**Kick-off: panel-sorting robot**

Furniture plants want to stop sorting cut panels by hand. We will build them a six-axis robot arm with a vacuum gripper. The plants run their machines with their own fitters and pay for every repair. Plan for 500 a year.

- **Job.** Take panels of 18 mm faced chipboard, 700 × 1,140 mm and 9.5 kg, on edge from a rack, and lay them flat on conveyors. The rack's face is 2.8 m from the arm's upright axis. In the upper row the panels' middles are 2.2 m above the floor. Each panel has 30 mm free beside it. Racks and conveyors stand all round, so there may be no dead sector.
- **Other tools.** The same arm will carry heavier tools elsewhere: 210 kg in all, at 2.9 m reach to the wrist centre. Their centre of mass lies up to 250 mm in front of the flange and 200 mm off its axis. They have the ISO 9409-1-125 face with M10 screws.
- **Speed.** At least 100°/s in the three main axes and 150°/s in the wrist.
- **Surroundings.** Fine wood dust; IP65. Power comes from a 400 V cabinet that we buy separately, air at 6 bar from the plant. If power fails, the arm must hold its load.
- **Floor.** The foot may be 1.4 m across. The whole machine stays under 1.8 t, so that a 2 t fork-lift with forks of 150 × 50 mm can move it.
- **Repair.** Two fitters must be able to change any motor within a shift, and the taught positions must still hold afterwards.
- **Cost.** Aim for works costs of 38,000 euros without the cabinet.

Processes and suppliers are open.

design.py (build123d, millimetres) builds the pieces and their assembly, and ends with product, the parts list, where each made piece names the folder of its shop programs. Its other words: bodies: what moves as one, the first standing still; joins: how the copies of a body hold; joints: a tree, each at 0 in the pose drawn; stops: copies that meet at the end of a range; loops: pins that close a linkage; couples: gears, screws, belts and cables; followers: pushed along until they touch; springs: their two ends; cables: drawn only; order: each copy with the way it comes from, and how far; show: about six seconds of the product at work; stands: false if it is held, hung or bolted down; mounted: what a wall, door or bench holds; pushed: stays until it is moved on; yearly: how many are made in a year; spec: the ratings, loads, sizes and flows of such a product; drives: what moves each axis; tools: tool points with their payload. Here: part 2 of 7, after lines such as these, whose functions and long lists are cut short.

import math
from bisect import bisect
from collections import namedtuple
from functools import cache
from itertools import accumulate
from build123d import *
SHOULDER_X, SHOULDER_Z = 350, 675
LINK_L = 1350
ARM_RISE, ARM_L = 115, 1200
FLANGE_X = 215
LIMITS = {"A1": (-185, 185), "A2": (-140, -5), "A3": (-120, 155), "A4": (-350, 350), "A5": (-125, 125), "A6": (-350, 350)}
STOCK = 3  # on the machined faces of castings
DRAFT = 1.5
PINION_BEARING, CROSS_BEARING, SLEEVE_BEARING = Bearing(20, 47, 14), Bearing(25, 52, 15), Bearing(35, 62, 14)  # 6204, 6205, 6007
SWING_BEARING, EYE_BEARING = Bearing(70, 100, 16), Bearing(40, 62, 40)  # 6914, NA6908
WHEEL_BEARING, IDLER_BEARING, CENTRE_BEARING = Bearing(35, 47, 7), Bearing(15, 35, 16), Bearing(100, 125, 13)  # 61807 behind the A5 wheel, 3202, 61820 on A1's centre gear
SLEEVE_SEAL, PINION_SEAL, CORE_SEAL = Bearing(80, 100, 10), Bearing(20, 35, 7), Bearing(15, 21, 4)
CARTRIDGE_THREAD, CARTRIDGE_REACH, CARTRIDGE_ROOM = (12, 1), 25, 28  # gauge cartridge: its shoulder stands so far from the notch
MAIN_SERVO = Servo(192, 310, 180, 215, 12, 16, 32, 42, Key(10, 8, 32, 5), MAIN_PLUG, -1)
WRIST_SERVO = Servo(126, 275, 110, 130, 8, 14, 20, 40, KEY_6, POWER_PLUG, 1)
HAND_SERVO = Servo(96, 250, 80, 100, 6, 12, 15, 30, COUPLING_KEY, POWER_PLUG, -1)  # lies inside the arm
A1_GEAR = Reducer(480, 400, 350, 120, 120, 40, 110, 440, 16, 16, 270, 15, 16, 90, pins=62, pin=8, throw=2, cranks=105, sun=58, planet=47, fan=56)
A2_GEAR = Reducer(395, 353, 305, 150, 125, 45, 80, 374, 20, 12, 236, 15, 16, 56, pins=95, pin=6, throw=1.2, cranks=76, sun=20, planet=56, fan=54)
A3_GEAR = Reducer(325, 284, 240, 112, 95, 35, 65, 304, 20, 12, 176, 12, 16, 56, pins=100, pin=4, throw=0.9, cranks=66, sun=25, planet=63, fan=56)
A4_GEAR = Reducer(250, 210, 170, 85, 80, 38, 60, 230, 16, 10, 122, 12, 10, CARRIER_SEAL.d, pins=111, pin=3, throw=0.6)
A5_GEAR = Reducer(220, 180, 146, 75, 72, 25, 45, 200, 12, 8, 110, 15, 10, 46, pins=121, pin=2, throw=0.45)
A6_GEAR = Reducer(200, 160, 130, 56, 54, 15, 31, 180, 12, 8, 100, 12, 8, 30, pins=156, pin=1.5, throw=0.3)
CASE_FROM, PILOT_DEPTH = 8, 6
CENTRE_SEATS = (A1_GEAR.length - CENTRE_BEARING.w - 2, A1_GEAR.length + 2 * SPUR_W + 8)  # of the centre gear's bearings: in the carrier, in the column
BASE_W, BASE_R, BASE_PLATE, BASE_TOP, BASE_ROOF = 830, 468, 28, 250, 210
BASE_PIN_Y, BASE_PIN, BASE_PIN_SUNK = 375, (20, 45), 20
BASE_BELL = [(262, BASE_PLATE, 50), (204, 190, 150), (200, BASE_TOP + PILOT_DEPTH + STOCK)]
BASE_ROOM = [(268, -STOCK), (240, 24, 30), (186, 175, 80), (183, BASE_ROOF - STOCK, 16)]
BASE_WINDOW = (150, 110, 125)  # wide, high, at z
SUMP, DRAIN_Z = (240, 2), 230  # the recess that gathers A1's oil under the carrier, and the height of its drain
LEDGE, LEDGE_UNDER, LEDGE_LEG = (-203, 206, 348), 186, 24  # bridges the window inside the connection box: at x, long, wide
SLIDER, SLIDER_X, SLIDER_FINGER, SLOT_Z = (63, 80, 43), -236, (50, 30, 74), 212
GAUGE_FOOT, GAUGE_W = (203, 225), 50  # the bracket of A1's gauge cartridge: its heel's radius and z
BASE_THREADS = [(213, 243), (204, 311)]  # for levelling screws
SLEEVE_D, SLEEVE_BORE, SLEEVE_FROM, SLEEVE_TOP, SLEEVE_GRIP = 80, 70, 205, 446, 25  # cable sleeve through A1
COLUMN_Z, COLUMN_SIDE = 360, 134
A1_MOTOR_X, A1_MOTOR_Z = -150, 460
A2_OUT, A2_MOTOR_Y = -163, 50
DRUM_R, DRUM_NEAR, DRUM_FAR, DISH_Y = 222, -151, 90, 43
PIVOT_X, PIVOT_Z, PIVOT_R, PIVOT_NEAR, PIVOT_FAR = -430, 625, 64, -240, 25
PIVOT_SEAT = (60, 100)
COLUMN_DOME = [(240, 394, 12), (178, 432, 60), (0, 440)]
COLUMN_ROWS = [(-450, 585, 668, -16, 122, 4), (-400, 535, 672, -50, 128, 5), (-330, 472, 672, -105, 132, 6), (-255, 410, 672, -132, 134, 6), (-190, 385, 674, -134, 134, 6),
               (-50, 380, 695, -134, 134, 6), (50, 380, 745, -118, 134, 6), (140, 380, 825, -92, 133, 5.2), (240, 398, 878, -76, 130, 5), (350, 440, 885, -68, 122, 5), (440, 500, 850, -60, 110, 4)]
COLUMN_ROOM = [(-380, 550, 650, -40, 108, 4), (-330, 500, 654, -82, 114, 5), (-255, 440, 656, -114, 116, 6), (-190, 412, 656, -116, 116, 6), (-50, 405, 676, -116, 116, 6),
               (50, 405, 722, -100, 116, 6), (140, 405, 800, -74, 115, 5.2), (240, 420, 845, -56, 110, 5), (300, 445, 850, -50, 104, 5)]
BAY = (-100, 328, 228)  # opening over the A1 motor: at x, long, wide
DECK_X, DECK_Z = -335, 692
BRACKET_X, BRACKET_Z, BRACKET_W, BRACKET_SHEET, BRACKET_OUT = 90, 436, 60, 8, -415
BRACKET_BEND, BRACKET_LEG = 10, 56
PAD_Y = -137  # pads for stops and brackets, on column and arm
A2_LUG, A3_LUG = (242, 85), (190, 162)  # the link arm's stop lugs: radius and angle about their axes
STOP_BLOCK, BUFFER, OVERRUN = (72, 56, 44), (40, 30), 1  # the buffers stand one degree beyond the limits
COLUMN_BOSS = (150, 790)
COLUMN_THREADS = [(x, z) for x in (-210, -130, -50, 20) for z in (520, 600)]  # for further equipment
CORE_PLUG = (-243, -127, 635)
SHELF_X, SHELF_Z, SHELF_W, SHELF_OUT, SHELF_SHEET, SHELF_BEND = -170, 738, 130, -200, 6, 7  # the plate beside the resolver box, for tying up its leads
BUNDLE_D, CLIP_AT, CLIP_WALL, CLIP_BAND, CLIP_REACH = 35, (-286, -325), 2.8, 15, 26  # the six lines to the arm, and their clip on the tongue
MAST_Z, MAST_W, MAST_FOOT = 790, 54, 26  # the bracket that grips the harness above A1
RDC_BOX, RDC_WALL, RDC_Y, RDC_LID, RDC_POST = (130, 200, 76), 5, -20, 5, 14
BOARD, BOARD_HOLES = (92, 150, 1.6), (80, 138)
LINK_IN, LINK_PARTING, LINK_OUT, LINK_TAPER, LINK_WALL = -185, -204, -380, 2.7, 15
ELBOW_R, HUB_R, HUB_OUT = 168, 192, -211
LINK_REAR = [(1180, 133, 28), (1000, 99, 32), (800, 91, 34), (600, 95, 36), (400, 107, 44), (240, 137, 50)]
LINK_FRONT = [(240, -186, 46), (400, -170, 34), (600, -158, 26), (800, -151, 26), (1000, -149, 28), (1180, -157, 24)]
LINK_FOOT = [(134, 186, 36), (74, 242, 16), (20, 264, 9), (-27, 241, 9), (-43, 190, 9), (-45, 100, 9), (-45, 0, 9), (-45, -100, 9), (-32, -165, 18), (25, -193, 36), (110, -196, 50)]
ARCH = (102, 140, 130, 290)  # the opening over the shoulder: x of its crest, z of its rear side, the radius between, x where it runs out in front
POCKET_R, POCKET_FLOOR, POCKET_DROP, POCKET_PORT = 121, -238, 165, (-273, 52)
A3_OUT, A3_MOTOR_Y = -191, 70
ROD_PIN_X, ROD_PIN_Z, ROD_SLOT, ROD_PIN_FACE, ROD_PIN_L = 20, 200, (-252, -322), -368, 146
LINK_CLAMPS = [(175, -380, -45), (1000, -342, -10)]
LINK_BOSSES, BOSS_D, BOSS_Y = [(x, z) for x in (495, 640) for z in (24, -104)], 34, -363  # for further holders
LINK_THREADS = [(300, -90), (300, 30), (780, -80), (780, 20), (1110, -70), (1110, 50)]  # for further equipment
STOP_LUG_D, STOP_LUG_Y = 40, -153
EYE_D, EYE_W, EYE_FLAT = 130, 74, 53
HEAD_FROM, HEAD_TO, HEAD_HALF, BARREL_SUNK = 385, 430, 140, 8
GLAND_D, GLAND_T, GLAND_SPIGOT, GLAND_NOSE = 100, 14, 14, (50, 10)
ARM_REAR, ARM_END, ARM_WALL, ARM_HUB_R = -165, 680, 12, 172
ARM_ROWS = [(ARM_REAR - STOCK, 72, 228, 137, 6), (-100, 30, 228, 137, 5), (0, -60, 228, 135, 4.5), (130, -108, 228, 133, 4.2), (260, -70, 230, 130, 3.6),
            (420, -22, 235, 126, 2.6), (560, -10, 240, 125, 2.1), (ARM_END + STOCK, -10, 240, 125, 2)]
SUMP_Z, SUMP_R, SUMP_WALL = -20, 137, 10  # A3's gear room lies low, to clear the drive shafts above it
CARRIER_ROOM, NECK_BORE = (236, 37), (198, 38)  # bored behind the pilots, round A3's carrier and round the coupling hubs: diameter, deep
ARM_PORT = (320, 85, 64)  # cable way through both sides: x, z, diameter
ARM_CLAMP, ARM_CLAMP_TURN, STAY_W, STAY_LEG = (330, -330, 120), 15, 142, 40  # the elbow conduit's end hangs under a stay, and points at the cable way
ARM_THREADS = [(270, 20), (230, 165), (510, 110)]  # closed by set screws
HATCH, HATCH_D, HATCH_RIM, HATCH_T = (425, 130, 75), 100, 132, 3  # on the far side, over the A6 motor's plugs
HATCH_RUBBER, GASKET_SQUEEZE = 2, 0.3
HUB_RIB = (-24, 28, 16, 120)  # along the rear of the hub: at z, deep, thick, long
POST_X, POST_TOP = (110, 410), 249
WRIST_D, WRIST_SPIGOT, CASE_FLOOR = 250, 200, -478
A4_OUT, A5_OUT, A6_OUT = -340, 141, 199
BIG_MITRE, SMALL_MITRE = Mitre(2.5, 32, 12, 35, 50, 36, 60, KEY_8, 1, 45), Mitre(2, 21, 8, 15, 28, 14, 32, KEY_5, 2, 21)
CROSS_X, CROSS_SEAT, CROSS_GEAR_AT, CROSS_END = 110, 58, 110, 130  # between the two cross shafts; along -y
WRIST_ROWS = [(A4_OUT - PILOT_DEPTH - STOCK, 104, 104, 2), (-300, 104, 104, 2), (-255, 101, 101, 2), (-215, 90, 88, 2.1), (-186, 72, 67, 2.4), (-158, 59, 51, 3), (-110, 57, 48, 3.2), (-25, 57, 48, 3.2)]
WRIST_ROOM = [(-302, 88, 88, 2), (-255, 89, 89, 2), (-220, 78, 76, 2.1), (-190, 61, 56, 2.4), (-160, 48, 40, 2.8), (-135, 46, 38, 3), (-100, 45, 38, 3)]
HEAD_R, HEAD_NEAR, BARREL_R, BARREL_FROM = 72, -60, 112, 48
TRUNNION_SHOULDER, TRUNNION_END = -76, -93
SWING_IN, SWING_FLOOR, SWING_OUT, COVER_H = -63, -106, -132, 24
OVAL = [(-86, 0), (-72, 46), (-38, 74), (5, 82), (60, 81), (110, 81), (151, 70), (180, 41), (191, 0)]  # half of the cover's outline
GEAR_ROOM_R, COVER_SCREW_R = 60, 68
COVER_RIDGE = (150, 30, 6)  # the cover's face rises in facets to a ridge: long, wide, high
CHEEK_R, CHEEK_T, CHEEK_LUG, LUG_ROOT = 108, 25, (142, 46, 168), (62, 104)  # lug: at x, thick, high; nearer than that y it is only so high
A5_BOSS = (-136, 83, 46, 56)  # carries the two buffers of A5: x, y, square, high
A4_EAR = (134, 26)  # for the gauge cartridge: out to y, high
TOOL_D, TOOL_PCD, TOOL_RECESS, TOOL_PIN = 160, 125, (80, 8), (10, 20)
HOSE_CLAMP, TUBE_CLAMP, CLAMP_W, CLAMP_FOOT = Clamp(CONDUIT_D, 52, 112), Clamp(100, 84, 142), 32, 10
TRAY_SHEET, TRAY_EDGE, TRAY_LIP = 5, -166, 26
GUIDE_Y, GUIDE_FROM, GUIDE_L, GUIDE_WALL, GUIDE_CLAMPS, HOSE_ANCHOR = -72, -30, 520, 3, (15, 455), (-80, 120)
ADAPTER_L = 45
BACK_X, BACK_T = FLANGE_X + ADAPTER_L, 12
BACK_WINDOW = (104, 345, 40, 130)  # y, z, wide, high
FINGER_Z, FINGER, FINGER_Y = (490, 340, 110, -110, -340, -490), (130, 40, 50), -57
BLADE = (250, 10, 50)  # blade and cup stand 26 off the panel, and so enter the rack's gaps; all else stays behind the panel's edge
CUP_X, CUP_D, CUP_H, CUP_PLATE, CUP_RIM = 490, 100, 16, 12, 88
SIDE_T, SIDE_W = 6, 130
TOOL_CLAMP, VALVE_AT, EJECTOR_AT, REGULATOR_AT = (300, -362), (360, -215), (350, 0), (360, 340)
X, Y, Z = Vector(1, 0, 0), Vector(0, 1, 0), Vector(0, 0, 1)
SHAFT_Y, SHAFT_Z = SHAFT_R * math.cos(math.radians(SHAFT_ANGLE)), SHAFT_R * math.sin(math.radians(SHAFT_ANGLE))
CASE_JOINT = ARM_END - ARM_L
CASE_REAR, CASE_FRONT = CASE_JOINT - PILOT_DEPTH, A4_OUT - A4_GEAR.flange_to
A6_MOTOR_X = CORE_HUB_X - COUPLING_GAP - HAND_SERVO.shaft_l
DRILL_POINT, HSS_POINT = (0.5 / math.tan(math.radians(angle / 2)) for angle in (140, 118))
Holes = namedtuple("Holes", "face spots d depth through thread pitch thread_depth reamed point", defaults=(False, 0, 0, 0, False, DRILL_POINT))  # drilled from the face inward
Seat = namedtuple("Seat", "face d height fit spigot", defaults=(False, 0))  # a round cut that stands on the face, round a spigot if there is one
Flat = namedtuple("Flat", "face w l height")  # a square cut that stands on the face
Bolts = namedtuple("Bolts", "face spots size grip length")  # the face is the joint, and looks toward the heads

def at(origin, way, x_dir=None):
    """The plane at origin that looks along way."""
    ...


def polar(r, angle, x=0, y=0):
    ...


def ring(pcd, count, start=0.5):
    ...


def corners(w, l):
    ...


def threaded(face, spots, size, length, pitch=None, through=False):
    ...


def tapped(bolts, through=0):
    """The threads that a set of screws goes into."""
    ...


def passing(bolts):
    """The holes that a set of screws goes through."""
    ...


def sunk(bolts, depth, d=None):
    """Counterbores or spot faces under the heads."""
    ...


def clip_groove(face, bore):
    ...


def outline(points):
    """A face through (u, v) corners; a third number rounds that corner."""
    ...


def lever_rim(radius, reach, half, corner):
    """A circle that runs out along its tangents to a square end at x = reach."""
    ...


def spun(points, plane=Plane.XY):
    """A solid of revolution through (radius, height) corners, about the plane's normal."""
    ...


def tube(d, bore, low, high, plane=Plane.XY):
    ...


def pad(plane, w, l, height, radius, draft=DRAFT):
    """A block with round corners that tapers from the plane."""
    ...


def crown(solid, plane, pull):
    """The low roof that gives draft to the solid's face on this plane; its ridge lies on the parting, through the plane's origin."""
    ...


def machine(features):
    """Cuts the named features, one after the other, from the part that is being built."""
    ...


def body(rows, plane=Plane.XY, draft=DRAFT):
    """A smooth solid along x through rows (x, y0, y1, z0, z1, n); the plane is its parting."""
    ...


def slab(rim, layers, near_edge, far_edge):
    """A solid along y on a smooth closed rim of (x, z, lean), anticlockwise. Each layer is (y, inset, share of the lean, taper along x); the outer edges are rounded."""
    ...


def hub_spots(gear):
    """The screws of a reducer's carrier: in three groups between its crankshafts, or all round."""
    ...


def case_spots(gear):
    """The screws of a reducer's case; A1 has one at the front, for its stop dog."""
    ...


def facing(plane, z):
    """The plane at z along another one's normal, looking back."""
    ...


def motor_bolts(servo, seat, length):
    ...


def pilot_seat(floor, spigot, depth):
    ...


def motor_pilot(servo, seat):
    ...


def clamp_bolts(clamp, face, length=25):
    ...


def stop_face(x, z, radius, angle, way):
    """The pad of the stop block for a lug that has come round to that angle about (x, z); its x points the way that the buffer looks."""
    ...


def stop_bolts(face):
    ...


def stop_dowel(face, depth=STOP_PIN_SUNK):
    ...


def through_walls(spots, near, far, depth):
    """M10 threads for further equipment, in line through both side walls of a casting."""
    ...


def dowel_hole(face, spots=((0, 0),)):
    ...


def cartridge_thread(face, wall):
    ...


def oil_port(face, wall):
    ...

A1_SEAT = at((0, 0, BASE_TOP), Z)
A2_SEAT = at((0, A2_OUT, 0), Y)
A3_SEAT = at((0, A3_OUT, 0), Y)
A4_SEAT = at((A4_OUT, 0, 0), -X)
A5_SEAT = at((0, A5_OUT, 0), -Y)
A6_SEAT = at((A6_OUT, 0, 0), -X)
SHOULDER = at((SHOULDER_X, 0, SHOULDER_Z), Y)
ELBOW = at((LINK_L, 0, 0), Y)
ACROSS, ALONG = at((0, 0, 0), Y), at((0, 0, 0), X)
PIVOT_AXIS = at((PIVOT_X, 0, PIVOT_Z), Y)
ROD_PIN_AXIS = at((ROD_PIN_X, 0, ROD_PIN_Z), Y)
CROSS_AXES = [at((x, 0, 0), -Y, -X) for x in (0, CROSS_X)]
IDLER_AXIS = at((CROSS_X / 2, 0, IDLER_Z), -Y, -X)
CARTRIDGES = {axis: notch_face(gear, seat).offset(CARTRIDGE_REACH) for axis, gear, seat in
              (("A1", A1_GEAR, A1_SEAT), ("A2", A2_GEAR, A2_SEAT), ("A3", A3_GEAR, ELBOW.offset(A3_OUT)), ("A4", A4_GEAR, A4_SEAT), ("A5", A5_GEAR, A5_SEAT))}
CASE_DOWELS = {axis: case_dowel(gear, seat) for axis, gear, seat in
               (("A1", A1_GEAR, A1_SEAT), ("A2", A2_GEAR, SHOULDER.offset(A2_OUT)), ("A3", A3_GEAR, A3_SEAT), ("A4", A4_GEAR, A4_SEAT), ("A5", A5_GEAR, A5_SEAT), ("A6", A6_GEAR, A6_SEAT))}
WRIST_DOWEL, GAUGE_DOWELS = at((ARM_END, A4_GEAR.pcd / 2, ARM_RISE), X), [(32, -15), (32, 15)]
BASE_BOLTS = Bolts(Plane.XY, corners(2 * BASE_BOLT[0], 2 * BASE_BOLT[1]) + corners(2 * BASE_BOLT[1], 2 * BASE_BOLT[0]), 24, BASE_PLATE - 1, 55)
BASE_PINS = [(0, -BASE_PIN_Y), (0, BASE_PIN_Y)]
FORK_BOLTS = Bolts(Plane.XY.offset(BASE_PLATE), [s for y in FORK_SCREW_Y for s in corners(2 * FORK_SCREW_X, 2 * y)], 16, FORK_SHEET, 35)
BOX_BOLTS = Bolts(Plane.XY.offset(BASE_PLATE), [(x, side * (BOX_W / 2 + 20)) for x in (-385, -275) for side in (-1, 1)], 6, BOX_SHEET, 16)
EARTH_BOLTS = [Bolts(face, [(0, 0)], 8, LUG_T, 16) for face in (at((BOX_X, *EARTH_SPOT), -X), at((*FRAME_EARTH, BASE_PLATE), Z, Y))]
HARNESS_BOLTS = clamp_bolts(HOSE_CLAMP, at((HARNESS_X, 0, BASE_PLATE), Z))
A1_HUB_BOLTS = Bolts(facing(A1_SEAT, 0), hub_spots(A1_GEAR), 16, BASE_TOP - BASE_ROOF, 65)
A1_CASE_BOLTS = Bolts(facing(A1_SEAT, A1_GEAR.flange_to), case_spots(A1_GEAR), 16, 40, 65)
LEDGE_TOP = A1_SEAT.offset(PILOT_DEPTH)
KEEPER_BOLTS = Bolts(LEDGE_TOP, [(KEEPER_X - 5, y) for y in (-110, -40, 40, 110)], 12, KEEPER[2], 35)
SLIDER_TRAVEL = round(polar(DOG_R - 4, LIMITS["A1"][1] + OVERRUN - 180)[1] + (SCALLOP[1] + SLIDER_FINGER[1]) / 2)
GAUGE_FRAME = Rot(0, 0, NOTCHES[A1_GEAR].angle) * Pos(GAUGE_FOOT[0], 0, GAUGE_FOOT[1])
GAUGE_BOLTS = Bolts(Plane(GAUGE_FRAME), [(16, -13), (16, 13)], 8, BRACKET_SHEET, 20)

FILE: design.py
CLIP_BOLT = Bolts(at((*CLIP_AT, SHELF_Z), Z, -X), [(CLIP_REACH, 0)], 6, 2, 8)
MAST_BOLTS = Bolts(at((0, HOSE_CLAMP.height + BRACKET_SHEET + BRACKET_BEND + MAST_FOOT, SLEEVE_TOP), Z, -Y), [(13, -13), (13, 13)], 8, BRACKET_SHEET, 20)
MAST_CLAMP_BOLTS = clamp_bolts(HOSE_CLAMP, at((0, HOSE_CLAMP.height, MAST_Z), -Y, Z), 20)
MAST_PAD = Plane(MAST_BOLTS.face.location * Pos(MAST_FOOT, 0))
A1_MOTOR_BOLTS = motor_bolts(MAIN_SERVO, at((A1_MOTOR_X, 0, A1_MOTOR_Z), Z), 35)
A2_JOINT = A2_OUT + A2_GEAR.flange_to
A2_CASE_BOLTS = Bolts(SHOULDER.offset(A2_JOINT), case_spots(A2_GEAR), 12, 118, 140)
A2_HUB_BOLTS = Bolts(A2_SEAT, hub_spots(A2_GEAR), 16, A2_GEAR.length - 24, 150)
A2_MOTOR_BOLTS = motor_bolts(MAIN_SERVO, SHOULDER.offset(A2_MOTOR_Y), 35)
A2_STOPS = [stop_face(SHOULDER_X, SHOULDER_Z, A2_LUG[0], A2_LUG[1] - limit, way) for limit, way in zip(LIMITS["A2"], (-1, 1))]
BRACKET_BOLTS = Bolts(at((BRACKET_X, PAD_Y, BRACKET_Z + 55), -Y), [(-15, 0), (15, 0)], 8, BRACKET_SHEET, 20)
RDC_SEAT = at((DECK_X, RDC_Y, DECK_Z), Z)
RDC_BOLTS = Bolts(RDC_SEAT, corners(50, 100), 6, RDC_WALL, 16)
RDC_BOARD_BOLTS = Bolts(Plane.XY.offset(RDC_POST), corners(*BOARD_HOLES), 3, BOARD[2], 8)
RDC_LID_BOLTS = Bolts(Plane.XY.offset(RDC_BOX[2]), corners(RDC_BOX[0] - 21, RDC_BOX[1] - 21), 4, RDC_LID, 16)
RDC_PORTS = [at((x, side * (RDC_BOX[1] / 2 - 2.5), 44), Y * side) for side, row in ((-1, (10, 38)), (1, (-42, -21, 0, 21, 42))) for x in row]
A3_CASE_BOLTS = Bolts(facing(A3_SEAT, A3_GEAR.flange_to), case_spots(A3_GEAR), 12, A3_GEAR.flange_to - A3_GEAR.flange_from, 55)
A3_HUB_BOLTS = Bolts(facing(ELBOW, A3_OUT), hub_spots(A3_GEAR), 16, 30, 55)
A3_MOTOR_BOLTS = motor_bolts(MAIN_SERVO, ACROSS.offset(A3_MOTOR_Y), 40)
ELBOW_COVER_BOLTS = Bolts(facing(ELBOW, POCKET_FLOOR), ring(A3_GEAR.hub_pcd, 3, 0), 4, 2, 10)
ROD_PIN_BOLTS = Bolts(facing(ROD_PIN_AXIS, ROD_PIN_FACE), ring(58, 4), 6, 6, 16)
LINK_CLAMP_BOLTS = [clamp_bolts(HOSE_CLAMP, at(spot, -Y)) for spot in LINK_CLAMPS]
A3_STOPS = [stop_face(0, 0, A3_LUG[0], A3_LUG[1] + limit, way) for limit, way in zip(LIMITS["A3"], (1, -1))]
WRIST_MOTOR_BOLTS = [motor_bolts(WRIST_SERVO, at((ARM_REAR, side * SHAFT_Y, ARM_RISE + SHAFT_Z), -X), 30) for side in (-1, 1)]
ARM_CLAMP_BOLTS = clamp_bolts(HOSE_CLAMP, at(ARM_CLAMP, -Z, (*polar(1, 90 + ARM_CLAMP_TURN), 0)).offset(-HOSE_CLAMP.height), 20)
STAY_FRAME = at((ARM_CLAMP[0], PAD_Y, ARM_CLAMP_BOLTS.face.origin.Z - BRACKET_BEND - STAY_LEG), -Y, Z).location
STAY_PAD = Plane(STAY_FRAME * Pos(STAY_LEG / 2, 0))
STAY_BOLTS = Bolts(Plane(STAY_FRAME), [(16, v) for _, v in ARM_CLAMP_BOLTS.spots], 8, BRACKET_SHEET, 25)
HATCH_BOLTS = Bolts(at(HATCH, Y), ring((HATCH_D + HATCH_RIM) / 2, 6), 5, HATCH_T + HATCH_RUBBER - GASKET_SQUEEZE, 12)
TRAY_BOLTS = Bolts(Plane.XY.offset(POST_TOP), [(x, y) for x in POST_X for y in (-36, 36)], 8, TRAY_SHEET, 20)
TRAY_TOP = POST_TOP + TRAY_SHEET
GUIDE_BOLTS = [clamp_bolts(TUBE_CLAMP, at((x, GUIDE_Y, TRAY_TOP), Z)) for x in GUIDE_CLAMPS]
ANCHOR_BOLTS = clamp_bolts(HOSE_CLAMP, at((*HOSE_ANCHOR, TRAY_TOP), Z))
A4_SPOTS, A4_FLANGE = case_spots(A4_GEAR), A4_GEAR.flange_to - A4_GEAR.flange_from
A4_CASE_BOLTS = Bolts(ALONG.offset(CASE_FRONT), A4_SPOTS[::4], 10, A4_FLANGE, 40)  # hold the wrist together on the bench
WRIST_BOLTS = Bolts(at((ARM_END, 0, ARM_RISE), X), [s for k, s in enumerate(A4_SPOTS) if k % 4], 10, CASE_FRONT - CASE_JOINT + A4_FLANGE, 170)
A4_HUB_BOLTS = Bolts(A4_SEAT, hub_spots(A4_GEAR), 10, A4_GEAR.length - 15, 90)
A6_MOTOR_BOLTS = motor_bolts(HAND_SERVO, at((A6_MOTOR_X, 0, 0), -X, Y + Z), 25)  # its flats clear the two drive shafts, and its plugs face the hatch
A5_CASE_BOLTS = Bolts(facing(A5_SEAT, A5_GEAR.flange_to), case_spots(A5_GEAR), 8, A5_GEAR.flange_to - A5_GEAR.flange_from, 40)
A5_HUB_BOLTS = Bolts(facing(A5_SEAT, 0), hub_spots(A5_GEAR), 10, 11, 25)
CHEEK_Y = A5_OUT - PILOT_DEPTH
CHEEK_BOLTS = Bolts(at((CHEEK_LUG[0], CHEEK_Y, 0), Y), [(0, v) for v in (-69, -23, 23, 69)], 16, 12, 40)  # friction holds 2700 N m of twist, and the dowels as much again
CHEEK_PINS, CHEEK_PIN = [(0, -46), (0, 46)], (12, 32)
A5_STOPS = [at((*A5_BOSS[:2], side * A5_BOSS[3] / 2), Z * side) for side in (1, -1)]
IDLER_BOLT = Bolts(IDLER_AXIS.offset(-SWING_FLOOR), [(0, 0)], 6, CROSS_END + SWING_FLOOR, 45)
COVER_SPOTS = [polar(COVER_SCREW_R, a, x) for x, row in ((0, (90, 150, 210, 270)), (CROSS_X, (-90, -30, 30, 90))) for a in row]
COVER_BOLTS = Bolts(at((0, SWING_OUT, 0), -Y), COVER_SPOTS, 6, 12, 25)
A6_CASE_BOLTS = Bolts(facing(A6_SEAT, A6_GEAR.flange_to), case_spots(A6_GEAR), 8, A6_GEAR.flange_to - A6_GEAR.flange_from, 35)
A6_HUB_BOLTS = Bolts(facing(A6_SEAT, 0), hub_spots(A6_GEAR), 8, 7, 20)
TOOL_SPOTS = ring(TOOL_PCD, 12, 0)
TOOL_BOLTS = Bolts(ALONG.offset(FLANGE_X), TOOL_SPOTS[1::2], 10, ADAPTER_L + BACK_T, 70)
FINGER_X, SIDE_Y = BACK_X + BACK_T, FINGER_Y - FINGER[1] / 2
FINGER_BOLTS = Bolts(at((0, 0, 0), -X), [(0, -13), (0, 13)], 8, BACK_T, 30)  # from the finger's root
SIDE_BOLTS = Bolts(at((0, -FINGER[1] / 2, 0), -Y), [(60, 0), (115, 0)], 6, SIDE_T, 16)
BLADE_BOLTS = Bolts(at((0, FINGER[1] / 2, 0), Y), [(40, 0), (95, 0)], 8, BLADE[1], 30)
CUP_FACE = at((CUP_X - FINGER_X, FINGER[1] / 2 + BLADE[1], 0), Y)
CUP_BOLTS = Bolts(facing(CUP_FACE, 0), [(-22, 0), (22, 0)], 6, 4, 12)
SENSOR_FACE, SENSOR_THREAD = at((BACK_X, 0, BACK_WINDOW[1]), -X), (18, 1)  # looks at the panel's edge
SIDE_FACE = at((0, SIDE_Y - SIDE_T, 0), -Y)
TOOL_CLAMP_BOLTS = clamp_bolts(HOSE_CLAMP, Plane(SIDE_FACE.location * Pos(TOOL_CLAMP)))
VALVE_BOLTS, EJECTOR_BOLTS = (Bolts(Plane(SIDE_FACE.location * Pos(spot)), [(-22, 0), (22, 0)], 5, 40, 45) for spot in (VALVE_AT, EJECTOR_AT))
REGULATOR_BOLTS = VALVE_BOLTS._replace(face=Plane(SIDE_FACE.location * Pos(REGULATOR_AT)), spots=[(0, -28), (0, 28)])
GLAND_BOLTS = Bolts(ALONG.offset(HEAD_TO), ring(80, 4), 10, GLAND_T, 30)
CAP_BOLTS = Bolts(Plane.XY, [(0, -10), (0, 10)], 8, (EYE_W - EYE_BEARING.w) / 2 + 6, 35)  # from the end of the pivot pin
# Five gear rooms: A1, A2, A3, A4 with the spur stages, and A5 with A6. The one port of A3 is turned down to drain and up to fill
OIL_PORTS = {"A1": at((-30, 160, 432), Z), "A2 drain": at((SHOULDER_X + 40, DISH_Y - 1, SHOULDER_Z - 135), Y), "A2 filler": at((SHOULDER_X - 40, DISH_Y - 1, SHOULDER_Z + 135), Y), "A3": at((0, 54, -130), Y),
             **{f"{axis} {name}": at((x, y, 0), way).offset(r) for axis, x, y, r in (("A4", -440, 0, WRIST_D / 2 - 2), ("A5", 0, 10, HEAD_R - 5)) for name, way in (("filler", Z), ("drain", -Z))},
             "A6": at((CROSS_X / 2, SWING_OUT - COVER_H - COVER_RIDGE[2] + 4, 0), -Y)}


# ================================================================ castings
def casting(skin, rooms, features):
    """A cast piece: its skin, less what the cores form, less what is machined."""
    with BuildPart() as piece:
        add(skin)
        for room in rooms:
            add(room, mode=Mode.SUBTRACT)
        machine(features)
    return piece.part


@cache
def base_skin():
    x, long, wide = LEDGE
    with BuildPart() as skin:
        add(pad(at((x, 0, 0), Z), long, wide, BASE_BELL[-1][1], 12))
        add(pad(at((x, 0, 0), X).offset(-long), wide - 2 * LEDGE_LEG, 2 * LEDGE_UNDER, 2 * long, 20, 0), mode=Mode.SUBTRACT)
        add(pad(Plane(GAUGE_FRAME * Pos(16, 0, -GAUGE_FOOT[1])), 100, GAUGE_W + 12, GAUGE_FOOT[1] + STOCK, 8))
        revolve(Plane.XZ * outline([(0, -STOCK), (BASE_R, -STOCK), (BASE_R - 1.5, BASE_PLATE, 6), *BASE_BELL, (0, BASE_BELL[-1][1])]), Axis.Z)
        add(pad(Plane.XY.offset(-STOCK), BASE_W, BASE_W, 300, 20), mode=Mode.INTERSECT)
    return skin.part


@cache
def base_rooms():
    wide, high, z = BASE_WINDOW
    with BuildPart() as room:
        revolve(Plane.XZ * outline([(0, -40), (BASE_ROOM[0][0] - 3, -40), *BASE_ROOM, (42, BASE_ROOF - STOCK), (39, 290), (0, 290)]), Axis.Z)
        add(pad(at((-285, 0, z), X), wide, high, 140, 30))
    return [room.part]


BASE_CUTS = {
    "underside": Seat(facing(Plane.XY, 0), 2 * BASE_R + 8, STOCK + 1),
    "seat of the carrier screws": Seat(facing(Plane.XY, BASE_ROOF), A1_GEAR.hub_pcd + 40, STOCK + 1),
    "top face": Seat(A1_SEAT.offset(PILOT_DEPTH), 410, STOCK + 1),
    "A1 pilot": pilot_seat(A1_SEAT, A1_GEAR.hub, PILOT_DEPTH),
    "sleeve way": Seat(Plane.XY.offset(BASE_ROOF - STOCK - 1), 88, BASE_TOP - BASE_ROOF + STOCK + 1),
    "sump": Seat(A1_SEAT.offset(-SUMP[1]), *SUMP),
    "seal seat": Seat(A1_SEAT.offset(-SUMP[1] - SLEEVE_SEAL.w - 1), SLEEVE_SEAL.d, SLEEVE_SEAL.w + 1, True),
    "drain": [Holes(A1_SEAT.offset(-SUMP[1]), [(A1_GEAR.cranks, 0)], 11, BASE_TOP - SUMP[1] - DRAIN_Z),
              threaded(at((BASE_BELL[-1][0] + 4, 0, DRAIN_Z), X), [(0, 0)], 16, 17, 1.5)._replace(depth=BASE_BELL[-1][0] - A1_GEAR.cranks + 14, point=HSS_POINT)],
    "ledge": Flat(LEDGE_TOP.shift_origin(LEDGE_TOP.origin + X * LEDGE[0]), *LEDGE[1:], STOCK + 1),
    "slot": Flat(at((SLIDER_X, 0, SLOT_Z), Z), SLIDER[0] + 0.6, SLIDER[1] + 2 * (BUFFER[1] + SLIDER_TRAVEL), LEDGE_TOP.origin.Z - SLOT_Z),
    "gauge pad": Flat(Plane(GAUGE_FRAME * Pos(34, 0)), 70, GAUGE_W + 22, STOCK + 1),
    "keeper and gauge screws": [tapped(KEEPER_BOLTS), tapped(GAUGE_BOLTS)],
    "gauge dowels": dowel_hole(GAUGE_BOLTS.face, GAUGE_DOWELS)._replace(point=HSS_POINT),
    "levelling threads": threaded(Plane.XY.offset(BASE_PLATE), [s for x, y in BASE_THREADS for s in corners(2 * x, 2 * y)], 12, BASE_PLATE, through=True),
    "carrier screws": passing(A1_HUB_BOLTS),
    "spot faces": sunk(BASE_BOLTS, 2, 50),
    "anchor bolts": passing(BASE_BOLTS),
    "locating pins": Holes(facing(Plane.XY, 0), BASE_PINS, BASE_PIN[0], BASE_PLATE, True, reamed=True),
    "fork eye screws": tapped(FORK_BOLTS, BASE_PLATE),
    "box screws": tapped(BOX_BOLTS),
    "earth and clamp screws": [tapped(EARTH_BOLTS[1]), tapped(HARNESS_BOLTS)],
}


def make_base_frame():
    return casting(base_skin(), base_rooms(), BASE_CUTS)


def column_plate():
    return spun([(0, COLUMN_Z - STOCK / 2), (A1_GEAR.d / 2, COLUMN_Z - STOCK / 2), *COLUMN_DOME])


def column_drum():
    return spun([(0, DRUM_NEAR - STOCK), (DRUM_R - 5, DRUM_NEAR - STOCK), (DRUM_R, 0), (DRUM_R - 5, DRUM_FAR, 10), (DRUM_R - 22, DRUM_FAR, 4), (DRUM_R - 24, DISH_Y, 8), (0, DISH_Y)], SHOULDER)


@cache
def column_skin():
    with BuildPart() as skin:
        add(body(COLUMN_ROWS, Plane.XZ))
        add(tube(2 * DRUM_R - 30, 0, DISH_Y - 10, 150, SHOULDER), mode=Mode.SUBTRACT)
        add(column_drum())
        add(column_plate())
        add(spun([(0, PIVOT_NEAR - STOCK), (PIVOT_R - 3, PIVOT_NEAR - STOCK), (PIVOT_R + 2, 0), (PIVOT_R, PIVOT_FAR, 14), (0, PIVOT_FAR)], PIVOT_AXIS))
        add(pad(SHOULDER.offset(DISH_Y - 2), 200, 200, A2_MOTOR_Y + STOCK - DISH_Y + 2, 20))
        for angle in range(0, 360, 90):  # ribs in the dish
            add(pad(Plane(SHOULDER.location * Rot(0, 0, angle) * Pos(156, 0, DISH_Y - 2)), 100, 16, 32, 5))
        for stop, inward in zip(A2_STOPS, (-18, 18)):  # ears for the stop blocks
            root = Plane(stop.location * Pos(-4, inward, PAD_Y))
            add([pad(root, 80, 100, STOCK - PAD_Y, 12), pad(root, 80, 100, -24, 12, 12)])
        add(pad(at((COLUMN_BOSS[0], 0, COLUMN_BOSS[1]), -Y, (1, 0, 0.6)), 76, 76, 146, 10))
        add(pad(at((BRACKET_X, -100, BRACKET_Z + 32), -Y), BRACKET_W + 12, 96, STOCK - PAD_Y - 100, 10))
        deck = at((DECK_X, 0, DECK_Z - 14), -Y)
        add([pad(deck, 84, 40, 90, 5), pad(deck, 84, 40, -50, 5)])
    return skin.part


@cache
def column_rooms():
    with BuildPart() as bay:
        add(body(COLUMN_ROOM, Plane.XZ))
        add(pad(at((BAY[0], 0, A1_MOTOR_Z + STOCK), Z), BAY[1], BAY[2], 330, 24, 0))
        add(column_plate(), mode=Mode.SUBTRACT)
        add(tube(2 * DRUM_R - 16, 0, -150, 150, SHOULDER), mode=Mode.SUBTRACT)
        add(pad(at((A1_MOTOR_X - 10, 0, 400), Z), 224, 250, A1_MOTOR_Z + STOCK - 400, 20, 0), mode=Mode.SUBTRACT)
        add(tube(112, 0, 400, SLEEVE_TOP + STOCK), mode=Mode.SUBTRACT)
        add(pad(MAST_PAD.offset(STOCK), 2 * MAST_FOOT, MAST_W, -30, 10, 0), mode=Mode.SUBTRACT)
    with BuildPart() as a1_room:
        revolve(Plane.XZ * outline([(0, 325), (196, 330), (196, 371), (181, 374), (179, 412, 8), (76, 414), (72, 404), (0, 404)]), Axis.Z)
        add(spun([(0, 380), (32, 380), (34, 404), (76, 406, 10), (82, A1_MOTOR_Z + STOCK), (0, A1_MOTOR_Z + STOCK)], at((A1_MOTOR_X, 0, 0), Z)))
    pilot, rim = A2_GEAR.pilot / 2 - STOCK, A2_GEAR.d / 2
    a2_room = spun([(0, -190), (rim - 3, -190), (rim, A2_JOINT - STOCK), (pilot, A2_JOINT - STOCK), (pilot - 2, 18, 20), (84, 18), (81, 95), (0, 95)], SHOULDER)
    pin_room = spun([(0, PIVOT_NEAR - 40), (21, PIVOT_NEAR - 40), (27, 0), (25, 60), (0, 60)], PIVOT_AXIS)
    return [bay.part, a1_room.part, a2_room, pin_room]


COLUMN_CUTS = {
    "underside": Seat(facing(Plane.XY, COLUMN_Z), A1_GEAR.d + 10, 12),
    "A1 pilot": pilot_seat(facing(Plane.XY, COLUMN_Z + 12), A1_GEAR.pilot, 12),
    "A1 case screws": tapped(A1_CASE_BOLTS),
    "jacking threads": threaded(facing(Plane.XY, COLUMN_Z), [polar(A1_GEAR.pcd / 2, a) for a in (56.25, 123.75, 236.25, 303.75)], 10, 52, through=True),  # to push the reducer off
    "centre bearing seat": Seat(facing(A1_SEAT, CENTRE_SEATS[1] + CENTRE_BEARING.w + 0.3), CENTRE_BEARING.d, CENTRE_BEARING.w + 2.3, True),
    "relief": Seat(facing(A1_SEAT, CENTRE_SEATS[1] + CENTRE_BEARING.w + 2), CENTRE_BEARING.d - 8, 2),
    "sleeve seat": Seat(facing(Plane.XY, SLEEVE_TOP + STOCK + 1), SLEEVE_D, SLEEVE_GRIP + STOCK + 1, True),
    "sleeve shoulder": Seat(Plane.XY.offset(SLEEVE_TOP), 94, 20),
    "pad of the harness bracket": Flat(MAST_PAD, 2 * MAST_FOOT + 4, MAST_W + 8, STOCK + 1),
    "harness bracket screws": tapped(MAST_BOLTS),
    "A1 motor face": Flat(A1_MOTOR_BOLTS.face, 196, 196, STOCK + 1),
    "A1 motor pilot": motor_pilot(MAIN_SERVO, A1_MOTOR_BOLTS.face),
    "A1 motor screws": tapped(A1_MOTOR_BOLTS),
    "A1 oil port": oil_port(OIL_PORTS["A1"], 22),
    "deck": Flat(RDC_SEAT, 100, 160, 8),
    "resolver box screws": tapped(RDC_BOLTS),
    "drum face": Seat(facing(SHOULDER, DRUM_NEAR), 2 * DRUM_R, STOCK + 1),
    "A2 flange seat": Seat(facing(SHOULDER, A2_JOINT), A2_GEAR.d + 6, A2_JOINT - DRUM_NEAR),
    "A2 pilot": pilot_seat(facing(SHOULDER, A2_JOINT + 48), A2_GEAR.pilot, 48),
    "pivot face": Seat(facing(PIVOT_AXIS, PIVOT_NEAR), 2 * PIVOT_R + 6, STOCK + 1),
    "pivot seat": Seat(facing(PIVOT_AXIS, PIVOT_NEAR + PIVOT_SEAT[1]), *PIVOT_SEAT, True),
    "stop pads": [Flat(stop, 96, 64, PAD_Y - DRUM_NEAR + 1) for stop in A2_STOPS],
    "stop screws": [tapped(stop_bolts(stop)) for stop in A2_STOPS],
    "stop dowels": [stop_dowel(stop)._replace(point=HSS_POINT) for stop in A2_STOPS],
    "case dowels": [dowel_hole(CASE_DOWELS[axis])._replace(point=HSS_POINT) for axis in ("A1", "A2")],
    "core plug": oil_port(at(CORE_PLUG, -Y), 20),
    "bracket pad": Flat(at((BRACKET_X, PAD_Y, BRACKET_Z + 45), -Y), BRACKET_W + 24, 86, STOCK + 1),
    "bracket screws": tapped(BRACKET_BOLTS),
    "A2 motor face": Flat(A2_MOTOR_BOLTS.face, 204, 204, STOCK + 1),
    "A2 motor pilot": motor_pilot(MAIN_SERVO, A2_MOTOR_BOLTS.face),
    "A2 motor screws": tapped(A2_MOTOR_BOLTS),
    "A2 spot faces": sunk(A2_CASE_BOLTS, 16),
    "A2 case screws": passing(A2_CASE_BOLTS),
    "holder threads": through_walls(COLUMN_THREADS, -COLUMN_SIDE - 1, COLUMN_SIDE + 1, 40),
    "A2 drain": oil_port(OIL_PORTS["A2 drain"], 26),
    "A2 filler": oil_port(OIL_PORTS["A2 filler"], 26),
}


def make_rotating_column():
    return casting(column_skin(), column_rooms(), COLUMN_CUTS)


@cache
def link_skin():
    elbow = [(*polar(ELBOW_R, angle, LINK_L), 9) for angle in range(-90, 91, 30)]
    with BuildPart() as skin:
        add(slab(elbow + LINK_REAR + LINK_FOOT + LINK_FRONT, [(LINK_IN, 1, 0, 0), (LINK_PARTING, 0, 0, 0), (LINK_OUT, 0, 1, LINK_TAPER)], 22, 14))
        face = A2_OUT + PILOT_DEPTH + STOCK
        add(spun([(0, face), (HUB_R - 4, face), (HUB_R - 2, LINK_PARTING), (HUB_R - 8, HUB_OUT), (0, HUB_OUT)], ACROSS))
        add(spun([(0, LINK_IN + STOCK), (146, LINK_IN + STOCK), (148, LINK_IN - 4), (0, LINK_IN - 4)], ELBOW))
        add(spun([(0, LINK_IN - 3), (34, LINK_IN - 3, 5), (36, LINK_PARTING), (33, LINK_PARTING - 20, 6), (0, LINK_PARTING - 20)], at((LINK_L + ELBOW_R - 22, 0, -78), Y)))  # lifting ear
        for x, z in (polar(*A2_LUG), polar(*A3_LUG, LINK_L)):
            add(spun([(0, STOP_LUG_Y), (STOP_LUG_D / 2 - 1, STOP_LUG_Y, 4), (STOP_LUG_D / 2, LINK_PARTING + 2), (0, LINK_PARTING + 2)], at((x, 0, z), Y)))
        add([pad(at((24 - HUB_R, LINK_PARTING, 0), Y), 48, 60, side * 22, 6) for side in (-1, 1)])  # where the gate is cut off
        add([spun([(0, -30), (BOSS_D / 2 + 3, -30), (BOSS_D / 2, STOCK), (0, STOCK)], at((x, BOSS_Y, z), -Y)) for x, z in LINK_BOSSES])
        for x, y, z in LINK_CLAMPS:
            add(pad(at((x, y + 28, z), -Y), CLAMP_W + 8, HOSE_CLAMP.screws + 30, 28 + STOCK, 10, 3))
    return skin.part


def link_arch():
    crest, rear, radius, front = ARCH
    rims = [at((0, y, 0), -Y) * outline([(less - 180, rear - less, 20), (less - 180, less - 230, 20), (front - 3 * less, less - 230, 5), (crest - less, -115 - less, 110), (crest - less, rear - less, radius)]).outer_wire()
            for y, less in ((HUB_OUT + 3, 0), (LINK_OUT - 35, 6))]
    return Solid.make_loft(rims, ruled=True)


@cache
def link_rooms():
    ends = [(130, 166, 42), (60, 145, 25), (30, 0, 5), (60, -140, 28), (130, -186, 44)], [(1275, -140, 12), (1310, 0, 5), (1275, 135, 12)]
    with BuildPart() as room:
        add(slab(LINK_REAR + ends[0] + LINK_FRONT + ends[1], [(LINK_IN - LINK_WALL, LINK_WALL, 0, 0), (LINK_OUT + LINK_WALL, LINK_WALL, 0.93, LINK_TAPER)], 8, 8))
        add(tube(2 * HUB_R - 60, 0, HUB_OUT + 1, 0, ACROSS), mode=Mode.SUBTRACT)
        extrude(at((LINK_L, LINK_IN, 0), -Y, -X) * lever_rim(POCKET_R + LINK_WALL, POCKET_DROP + LINK_WALL, 44, 75), 160, dir=-Y, mode=Mode.SUBTRACT)
        add(tube(POCKET_PORT[1], 0, POCKET_R - 10, POCKET_DROP + 30, at((LINK_L, POCKET_PORT[0], 0), -X)))  # for the tool lines
        add(link_arch())
        extrude(at((LINK_L, POCKET_FLOOR - STOCK, 0), -Y, -X) * lever_rim(POCKET_R, POCKET_DROP, 38, 60), 120, dir=-Y)
        extrude(Plane.XZ.offset(-ROD_SLOT[0]) * outline([(-70, 60), (30, 60), (125, 250), (125, 285), (-70, 285)]), ROD_SLOT[0] - ROD_SLOT[1], dir=-Y)
    return [room.part]


LINK_CUTS = {
    "shoulder face": Seat(A2_SEAT.offset(PILOT_DEPTH), 2 * HUB_R, STOCK + 1),
    "A2 pilot": pilot_seat(A2_SEAT, A2_GEAR.hub, PILOT_DEPTH),
    "A2 carrier screws": tapped(A2_HUB_BOLTS),
    "gate pad": Flat(at((-HUB_R - 9, LINK_PARTING - 23, 0), Y), 22, 84, 46),
    "elbow face": Seat(ELBOW.offset(LINK_IN + 1), 304, STOCK),
    "A3 pilot": pilot_seat(ELBOW.offset(A3_OUT), A3_GEAR.hub, PILOT_DEPTH + 1),
    "pocket floor": Seat(ELBOW_COVER_BOLTS.face, 216, STOCK + 1),
    "counterbores": sunk(A3_HUB_BOLTS, A3_OUT - POCKET_FLOOR - A3_HUB_BOLTS.grip),
    "A3 carrier screws": passing(A3_HUB_BOLTS),
    "cover screws": tapped(ELBOW_COVER_BOLTS),
    "cartridge seats": [Seat(CARTRIDGES[axis], CARTRIDGE_ROOM, CARTRIDGES[axis].origin.Y - y) for axis, y in (("A2", HUB_OUT), ("A3", POCKET_FLOOR - STOCK))],
    "cartridge threads": [cartridge_thread(CARTRIDGES[axis], CARTRIDGE_REACH) for axis in ("A2", "A3")],
    "rod pin face": Seat(ROD_PIN_BOLTS.face, 80, 14),
    "rod pin hole": Holes(ROD_PIN_BOLTS.face.offset(14), [(0, 0)], EYE_BEARING.bore - 0.5, ROD_PIN_L + 18, point=HSS_POINT),
    "rod pin bore": Seat(ROD_PIN_BOLTS.face.offset(-ROD_PIN_L - 1), EYE_BEARING.bore, ROD_PIN_L + 1, True),
    "rod pin screws": tapped(ROD_PIN_BOLTS),
    "clamp pads": [Flat(b.face, CLAMP_W + 16, HOSE_CLAMP.screws + 38, STOCK + 1) for b in LINK_CLAMP_BOLTS],
    "clamp screws": [tapped(b, 30) for b in LINK_CLAMP_BOLTS],
    "bosses": [Seat(at((x, BOSS_Y, z), -Y), BOSS_D + 6, STOCK + 1) for x, z in LINK_BOSSES],
    "holder threads": through_walls(LINK_THREADS, LINK_OUT, LINK_IN, 70),
    "boss threads": threaded(at((0, BOSS_Y, 0), -Y), LINK_BOSSES, 8, 12),
}


def make_link_arm():
    return casting(link_skin(), link_rooms(), LINK_CUTS)

def arm_rows(wall=0):
    return [(x, low + 1.15 * wall, high - wall, wall - half, half - wall, n) for x, low, high, half, n in ARM_ROWS]


@cache
def arm_skin():
    face = A3_OUT + A3_GEAR.flange_to - STOCK
    with BuildPart() as skin:
        add(body(arm_rows(), Plane.XZ))
        add(spun([(0, face), (ARM_HUB_R - 4, face), (ARM_HUB_R, 0), (ARM_HUB_R - 3, 56, 22), (0, 56)], ACROSS))
        add(pad(at((2 - ARM_HUB_R, 0, HUB_RIB[0]), -Y), *HUB_RIB[1:], 4))
        add(pad(ACROSS.offset(30), 204, 204, A3_MOTOR_Y - 24, 20))
        add(pad(ACROSS.offset(A3_MOTOR_Y + STOCK), 210, 210, 80, 12, -2), mode=Mode.SUBTRACT)  # the A3 motor's niche
        for stop in A3_STOPS:
            add([pad(stop.offset(PAD_Y), 84, 66, STOCK - PAD_Y, 10), pad(stop.offset(PAD_Y), 84, 66, -24, 10, 12)])
        add(pad(STAY_PAD.offset(-50), STAY_LEG + 4, STAY_W + 4, 50 + STOCK, 10))
        add(spun([(0, -70), (HATCH_RIM / 2 + 2, -70), (HATCH_RIM / 2, STOCK), (0, STOCK)], HATCH_BOLTS.face))
        for x in POST_X:
            post = at((x, 0, POST_TOP - 22), -Y)
            add([pad(post, 44, 54, 52, 5), pad(post, 44, 54, -52, 5)])
    return skin.part


@cache
def arm_rooms():
    sump, front = at((0, 0, SUMP_Z), Y), at((0, 0, ARM_RISE), X)
    with BuildPart() as room:
        add(body(arm_rows(ARM_WALL), Plane.XZ))
        add(Solid.make_box(ARM_END - ARM_REAR - 72, 400, 600, Plane((ARM_REAR + 28, -200, -300))), mode=Mode.INTERSECT)
        add(tube(2 * (SUMP_R + SUMP_WALL), 0, -150, 70, sump), mode=Mode.SUBTRACT)
        add(tube(2 * ARM_HUB_R + 8, 0, -150, -89, ACROSS), mode=Mode.SUBTRACT)
        add([pad(stop.offset(-42), 84, 66, 50, 10, 0) for stop in A3_STOPS], mode=Mode.SUBTRACT)
        add(pad(STAY_PAD.offset(-30), STAY_LEG, STAY_W, 40, 10, 0), mode=Mode.SUBTRACT)
        add(spun([(0, -50), (HATCH_D / 2 + 1, -50), (HATCH_D / 2 - 1, 35), (0, 35)], HATCH_BOLTS.face))
        add(pad(ACROSS.offset(30), 238, 238, 120, 20, 0), mode=Mode.SUBTRACT)
        add(spun([(0, ARM_END - 50), (WRIST_SPIGOT / 2 - STOCK, ARM_END - 50), (WRIST_SPIGOT / 2 - STOCK, ARM_END + 57), (0, ARM_END + 60)], front))
        for side in (-1, 1):
            add(spun([(0, ARM_REAR - 50), (45, ARM_REAR - 50), (45, ARM_REAR + 34), (0, ARM_REAR + 34)], at((0, side * SHAFT_Y, ARM_RISE + SHAFT_Z), X)))
            add(spun([(0, 100), (ARM_PORT[2] / 2 + 1, 100), (ARM_PORT[2] / 2 - 1, 165), (0, 165)], at((ARM_PORT[0], 0, ARM_PORT[1]), Y * side)))
    with BuildPart() as gear_room:
        pilot = A3_GEAR.pilot / 2 - STOCK
        add(spun([(0, -170), (pilot - 2, -170), (pilot, -98), (CARRIER_ROOM[0] / 2 - STOCK, -98), (CARRIER_ROOM[0] / 2 - STOCK, -50), (84, -50), (84, 60), (82, 110), (0, 110)], ACROSS))
        add(spun([(0, -84), (SUMP_R, -84, 10), (SUMP_R, 32, 14), (0, 32)], sump))
    return [room.part.solids().sort_by(SortBy.VOLUME)[-1], gear_room.part]


A3_SUNK = A3_GEAR.case_to - A3_GEAR.flange_to + 1
ARM_CUTS = {
    "A3 flange seat": Seat(A3_CASE_BOLTS.face, 2 * ARM_HUB_R - 2, 14),
    "A3 pilot": pilot_seat(A3_CASE_BOLTS.face.offset(-A3_SUNK), A3_GEAR.pilot, A3_SUNK),
    "carrier room": Seat(A3_CASE_BOLTS.face.offset(-A3_SUNK - CARRIER_ROOM[1]), *CARRIER_ROOM),
    "A3 case screws": tapped(A3_CASE_BOLTS),
    "A3 case dowel": dowel_hole(CASE_DOWELS["A3"]),
    "stop pads": [Flat(stop, 88, 70, STOCK + 1) for stop in A3_STOPS],
    "stop screws": [tapped(stop_bolts(stop)) for stop in A3_STOPS],
    "stop dowels": [stop_dowel(stop) for stop in A3_STOPS],
    "stay pad": Flat(STAY_PAD, STAY_LEG + 10, STAY_W + 12, STOCK + 1),
    "stay screws": tapped(STAY_BOLTS),
    "hatch face": Seat(HATCH_BOLTS.face, HATCH_RIM + 4, STOCK + 1),
    "hatch screws": tapped(HATCH_BOLTS),
    "A3 motor face": Flat(A3_MOTOR_BOLTS.face, 206, 206, STOCK + 1),
    "A3 motor pilot": motor_pilot(MAIN_SERVO, A3_MOTOR_BOLTS.face),
    "A3 motor screws": tapped(A3_MOTOR_BOLTS),
    "holder threads": through_walls(ARM_THREADS, -130, 130, 34),
    "A3 oil port": oil_port(OIL_PORTS["A3"], 24),
    "rear face": Flat(at((ARM_REAR, 0, 150), -X), 290, 174, 9),
    "wrist motor pilots": [motor_pilot(WRIST_SERVO, b.face) for b in WRIST_MOTOR_BOLTS],
    "wrist motor screws": [tapped(b) for b in WRIST_MOTOR_BOLTS],
    "wrist face": Seat(WRIST_BOLTS.face, WRIST_D + 12, 9),
    "wrist pilot": pilot_seat(WRIST_BOLTS.face.offset(-PILOT_DEPTH - 2), WRIST_SPIGOT, PILOT_DEPTH + 2),
    "neck": Seat(WRIST_BOLTS.face.offset(-PILOT_DEPTH - 2 - NECK_BORE[1]), *NECK_BORE),
    "wrist screws": tapped(WRIST_BOLTS),
    "wrist dowel": dowel_hole(WRIST_DOWEL),
    "posts": [Flat(at((x, 0, POST_TOP), Z), 56, 116, 7) for x in POST_X],
    "tray screws": tapped(TRAY_BOLTS),
}


def make_arm():
    return casting(arm_skin(), arm_rooms(), ARM_CUTS)


def round_rows(rows):
    return [(x, -wide, wide, -high, high, n) for x, wide, high, n in rows]


@cache
def wrist_skin():
    face = A5_OUT - A5_GEAR.flange_to + STOCK
    with BuildPart() as skin:
        add(body(round_rows(WRIST_ROWS)))
        add(spun([(0, TRUNNION_END - STOCK), (43, TRUNNION_END - STOCK), (44, HEAD_NEAR - 1), (HEAD_R, HEAD_NEAR + 1, 8), (HEAD_R, BARREL_FROM, 8),
                  (BARREL_R, BARREL_FROM + 6, 14), (BARREL_R, face), (0, face)], ACROSS))
        x, y, square, high = A5_BOSS
        for side in (-1, 1):
            add(pad(at((x + 8, y - 20, 0), Z), square + 16, square + 40, side * (high / 2 + STOCK), 8))
            add(pad(at((A4_OUT + 5, A4_EAR[0] - 20, 0), Z), 28, 40, side * A4_EAR[1] / 2, 4))
    return skin.part


@cache
def wrist_rooms():
    with BuildPart() as room:
        add(body(round_rows(WRIST_ROOM)))
        add(spun([(0, -400), (49, -398), (49, -290), (24, -290), (24, -52), (38, -52), (45, -44), (45, 0), (0, 0)], ALONG))
        add(spun([(0, -130), (20, -129), (20, -47), (47, -47, 4), (47, 67), (A5_GEAR.pilot / 2 - STOCK, 67), (A5_GEAR.pilot / 2 - STOCK, 137), (0, 140)], ACROSS))
    return [room.part]


SLEEVE_SEAT = facing(ALONG, -BIG_MITRE.back)
CROSS_STACK = 2 * CROSS_BEARING.w
WRIST_CUTS = {
    "rear face": Seat(A4_SEAT.offset(PILOT_DEPTH), 2 * A4_EAR[0] + 10, 9),
    "A4 pilot": pilot_seat(A4_SEAT, A4_GEAR.hub, PILOT_DEPTH),
    "A4 carrier screws": tapped(A4_HUB_BOLTS),
    "hollow shaft seat": Seat(SLEEVE_SEAT, SLEEVE_BEARING.d, -WRIST_ROOM[-1][0] - BIG_MITRE.back, True),
    "hub way": Seat(SLEEVE_SEAT.offset(-9), 55, 9),
    "hollow shaft circlip": clip_groove(SLEEVE_SEAT.offset(2 * SLEEVE_BEARING.w), SLEEVE_BEARING.d),
    "barrel face": Seat(A5_CASE_BOLTS.face, 2 * BARREL_R + 4, 11),
    "A5 pilot": pilot_seat(A5_CASE_BOLTS.face.offset(-32), A5_GEAR.pilot, 32),
    "A5 case screws": tapped(A5_CASE_BOLTS),
    "A5 case dowel": dowel_hole(CASE_DOWELS["A5"]),
    "trunnion end": Seat(CROSS_AXES[0].offset(-TRUNNION_END), 96, 7),
    "trunnion": Seat(CROSS_AXES[0].offset(2 - HEAD_NEAR), 110, HEAD_NEAR - TRUNNION_END - 2, True, SWING_BEARING.bore),
    "cross shaft seat": Seat(CROSS_AXES[0].offset(CROSS_SEAT), CROSS_BEARING.d, -TRUNNION_END - CROSS_SEAT, True),
    "mitre way": Seat(CROSS_AXES[0].offset(46), 47, CROSS_SEAT - 46),
    "cross shaft circlip": clip_groove(CROSS_AXES[0].offset(CROSS_SEAT + CROSS_STACK), CROSS_BEARING.d),
    "cartridge face": Flat(at((CARTRIDGES["A4"].origin.X + 12, WRIST_ROWS[0][1] + 1, 0), Y), 24, A4_EAR[1] + 24, 30),
    "cartridge thread": cartridge_thread(CARTRIDGES["A4"], CARTRIDGE_REACH - 2),
    **{f"{name} buffer": [Flat(stop, A5_BOSS[2], A5_BOSS[2] + 2, STOCK + 1), threaded(stop, [(0, 0)], 8, 21)] for name, stop in zip(("upper", "lower"), A5_STOPS)},
    **{name: oil_port(OIL_PORTS[f"A5 {name}"], 22) for name in ("filler", "drain")},
}


def make_wrist_body():
    return casting(wrist_skin(), wrist_rooms(), WRIST_CUTS)


def oval(lean):
    return [(x, -z, lean) for x, z in OVAL] + [(x, z, lean) for x, z in OVAL[-2:0:-1]]


@cache
def swing_skin():
    face, (x, thick, high) = A6_OUT - A6_GEAR.flange_to + STOCK, CHEEK_LUG
    with BuildPart() as skin:
        add(spun([(0, HEAD_R + 3), (19, HEAD_R + 4, 10), (A6_GEAR.d / 2, 138, 10), (A6_GEAR.d / 2, face), (0, face)], ALONG))
        for side in (-1, 1):
            add(pad(at((0, BARREL_FROM + 95, 0), Z), 2 * BARREL_R + 8, 200, side * 110, 12, -DRAFT), mode=Mode.SUBTRACT)  # clears the wrist body's barrel
        for side, limit, stop in zip((-1, 1), LIMITS["A5"], A5_STOPS):
            buffer = Plane(Rot(0, -limit - side * OVERRUN, 0) * stop.offset(BUFFER[1]).location)
            add(pad(at((x, CHEEK_Y - 44, 0), Z), thick, 100, -side * LUG_ROOT[1] / 2, 3))
            add(pad(at((x, (LUG_ROOT[0] + CHEEK_Y + 6) / 2, 0), Z), thick, CHEEK_Y + 6 - LUG_ROOT[0], -side * high / 2, 3).split(buffer))  # its corner meets the buffer flat on
        add(pad(at((CROSS_X + 4, -20, 0), -Y), 76, 78, 52, 36, 0))
        side_wall = slab(oval(0), [(SWING_IN + 2, 3, 0, 0), (SWING_OUT - STOCK, 0, 0, 0)], 0, 10)
        add([side_wall, crown(side_wall, ACROSS.offset(SWING_IN + 2), Z)])
    return skin.part


def gear_room(y, depth, draft=0):
    """The room round the two cross gears."""
    return pad(at((CROSS_X / 2, y, 0), -Y), CROSS_X + 2 * GEAR_ROOM_R, 2 * GEAR_ROOM_R, depth, GEAR_ROOM_R - 2, draft)


@cache
def swing_rooms():
    with BuildPart() as room:
        add(spun([(0, CROSS_X - 26), (15, CROSS_X - 26, 6), (34, 102, 10), (35, 118), (56, 130), (56, 144), (A6_GEAR.pilot / 2 - STOCK, 144), (A6_GEAR.pilot / 2 - STOCK, 212), (0, 215)], ALONG))
        add(tube(42, 0, 0, 110, CROSS_AXES[1]))
        add(spun([(0, 28), (44, 30), (44, 110), (0, 110)], CROSS_AXES[0]))
        add(gear_room(SWING_FLOOR, 60))
        add(crown(room.part, CROSS_AXES[0].offset(60 - SWING_FLOOR), Z))
    return [room.part]
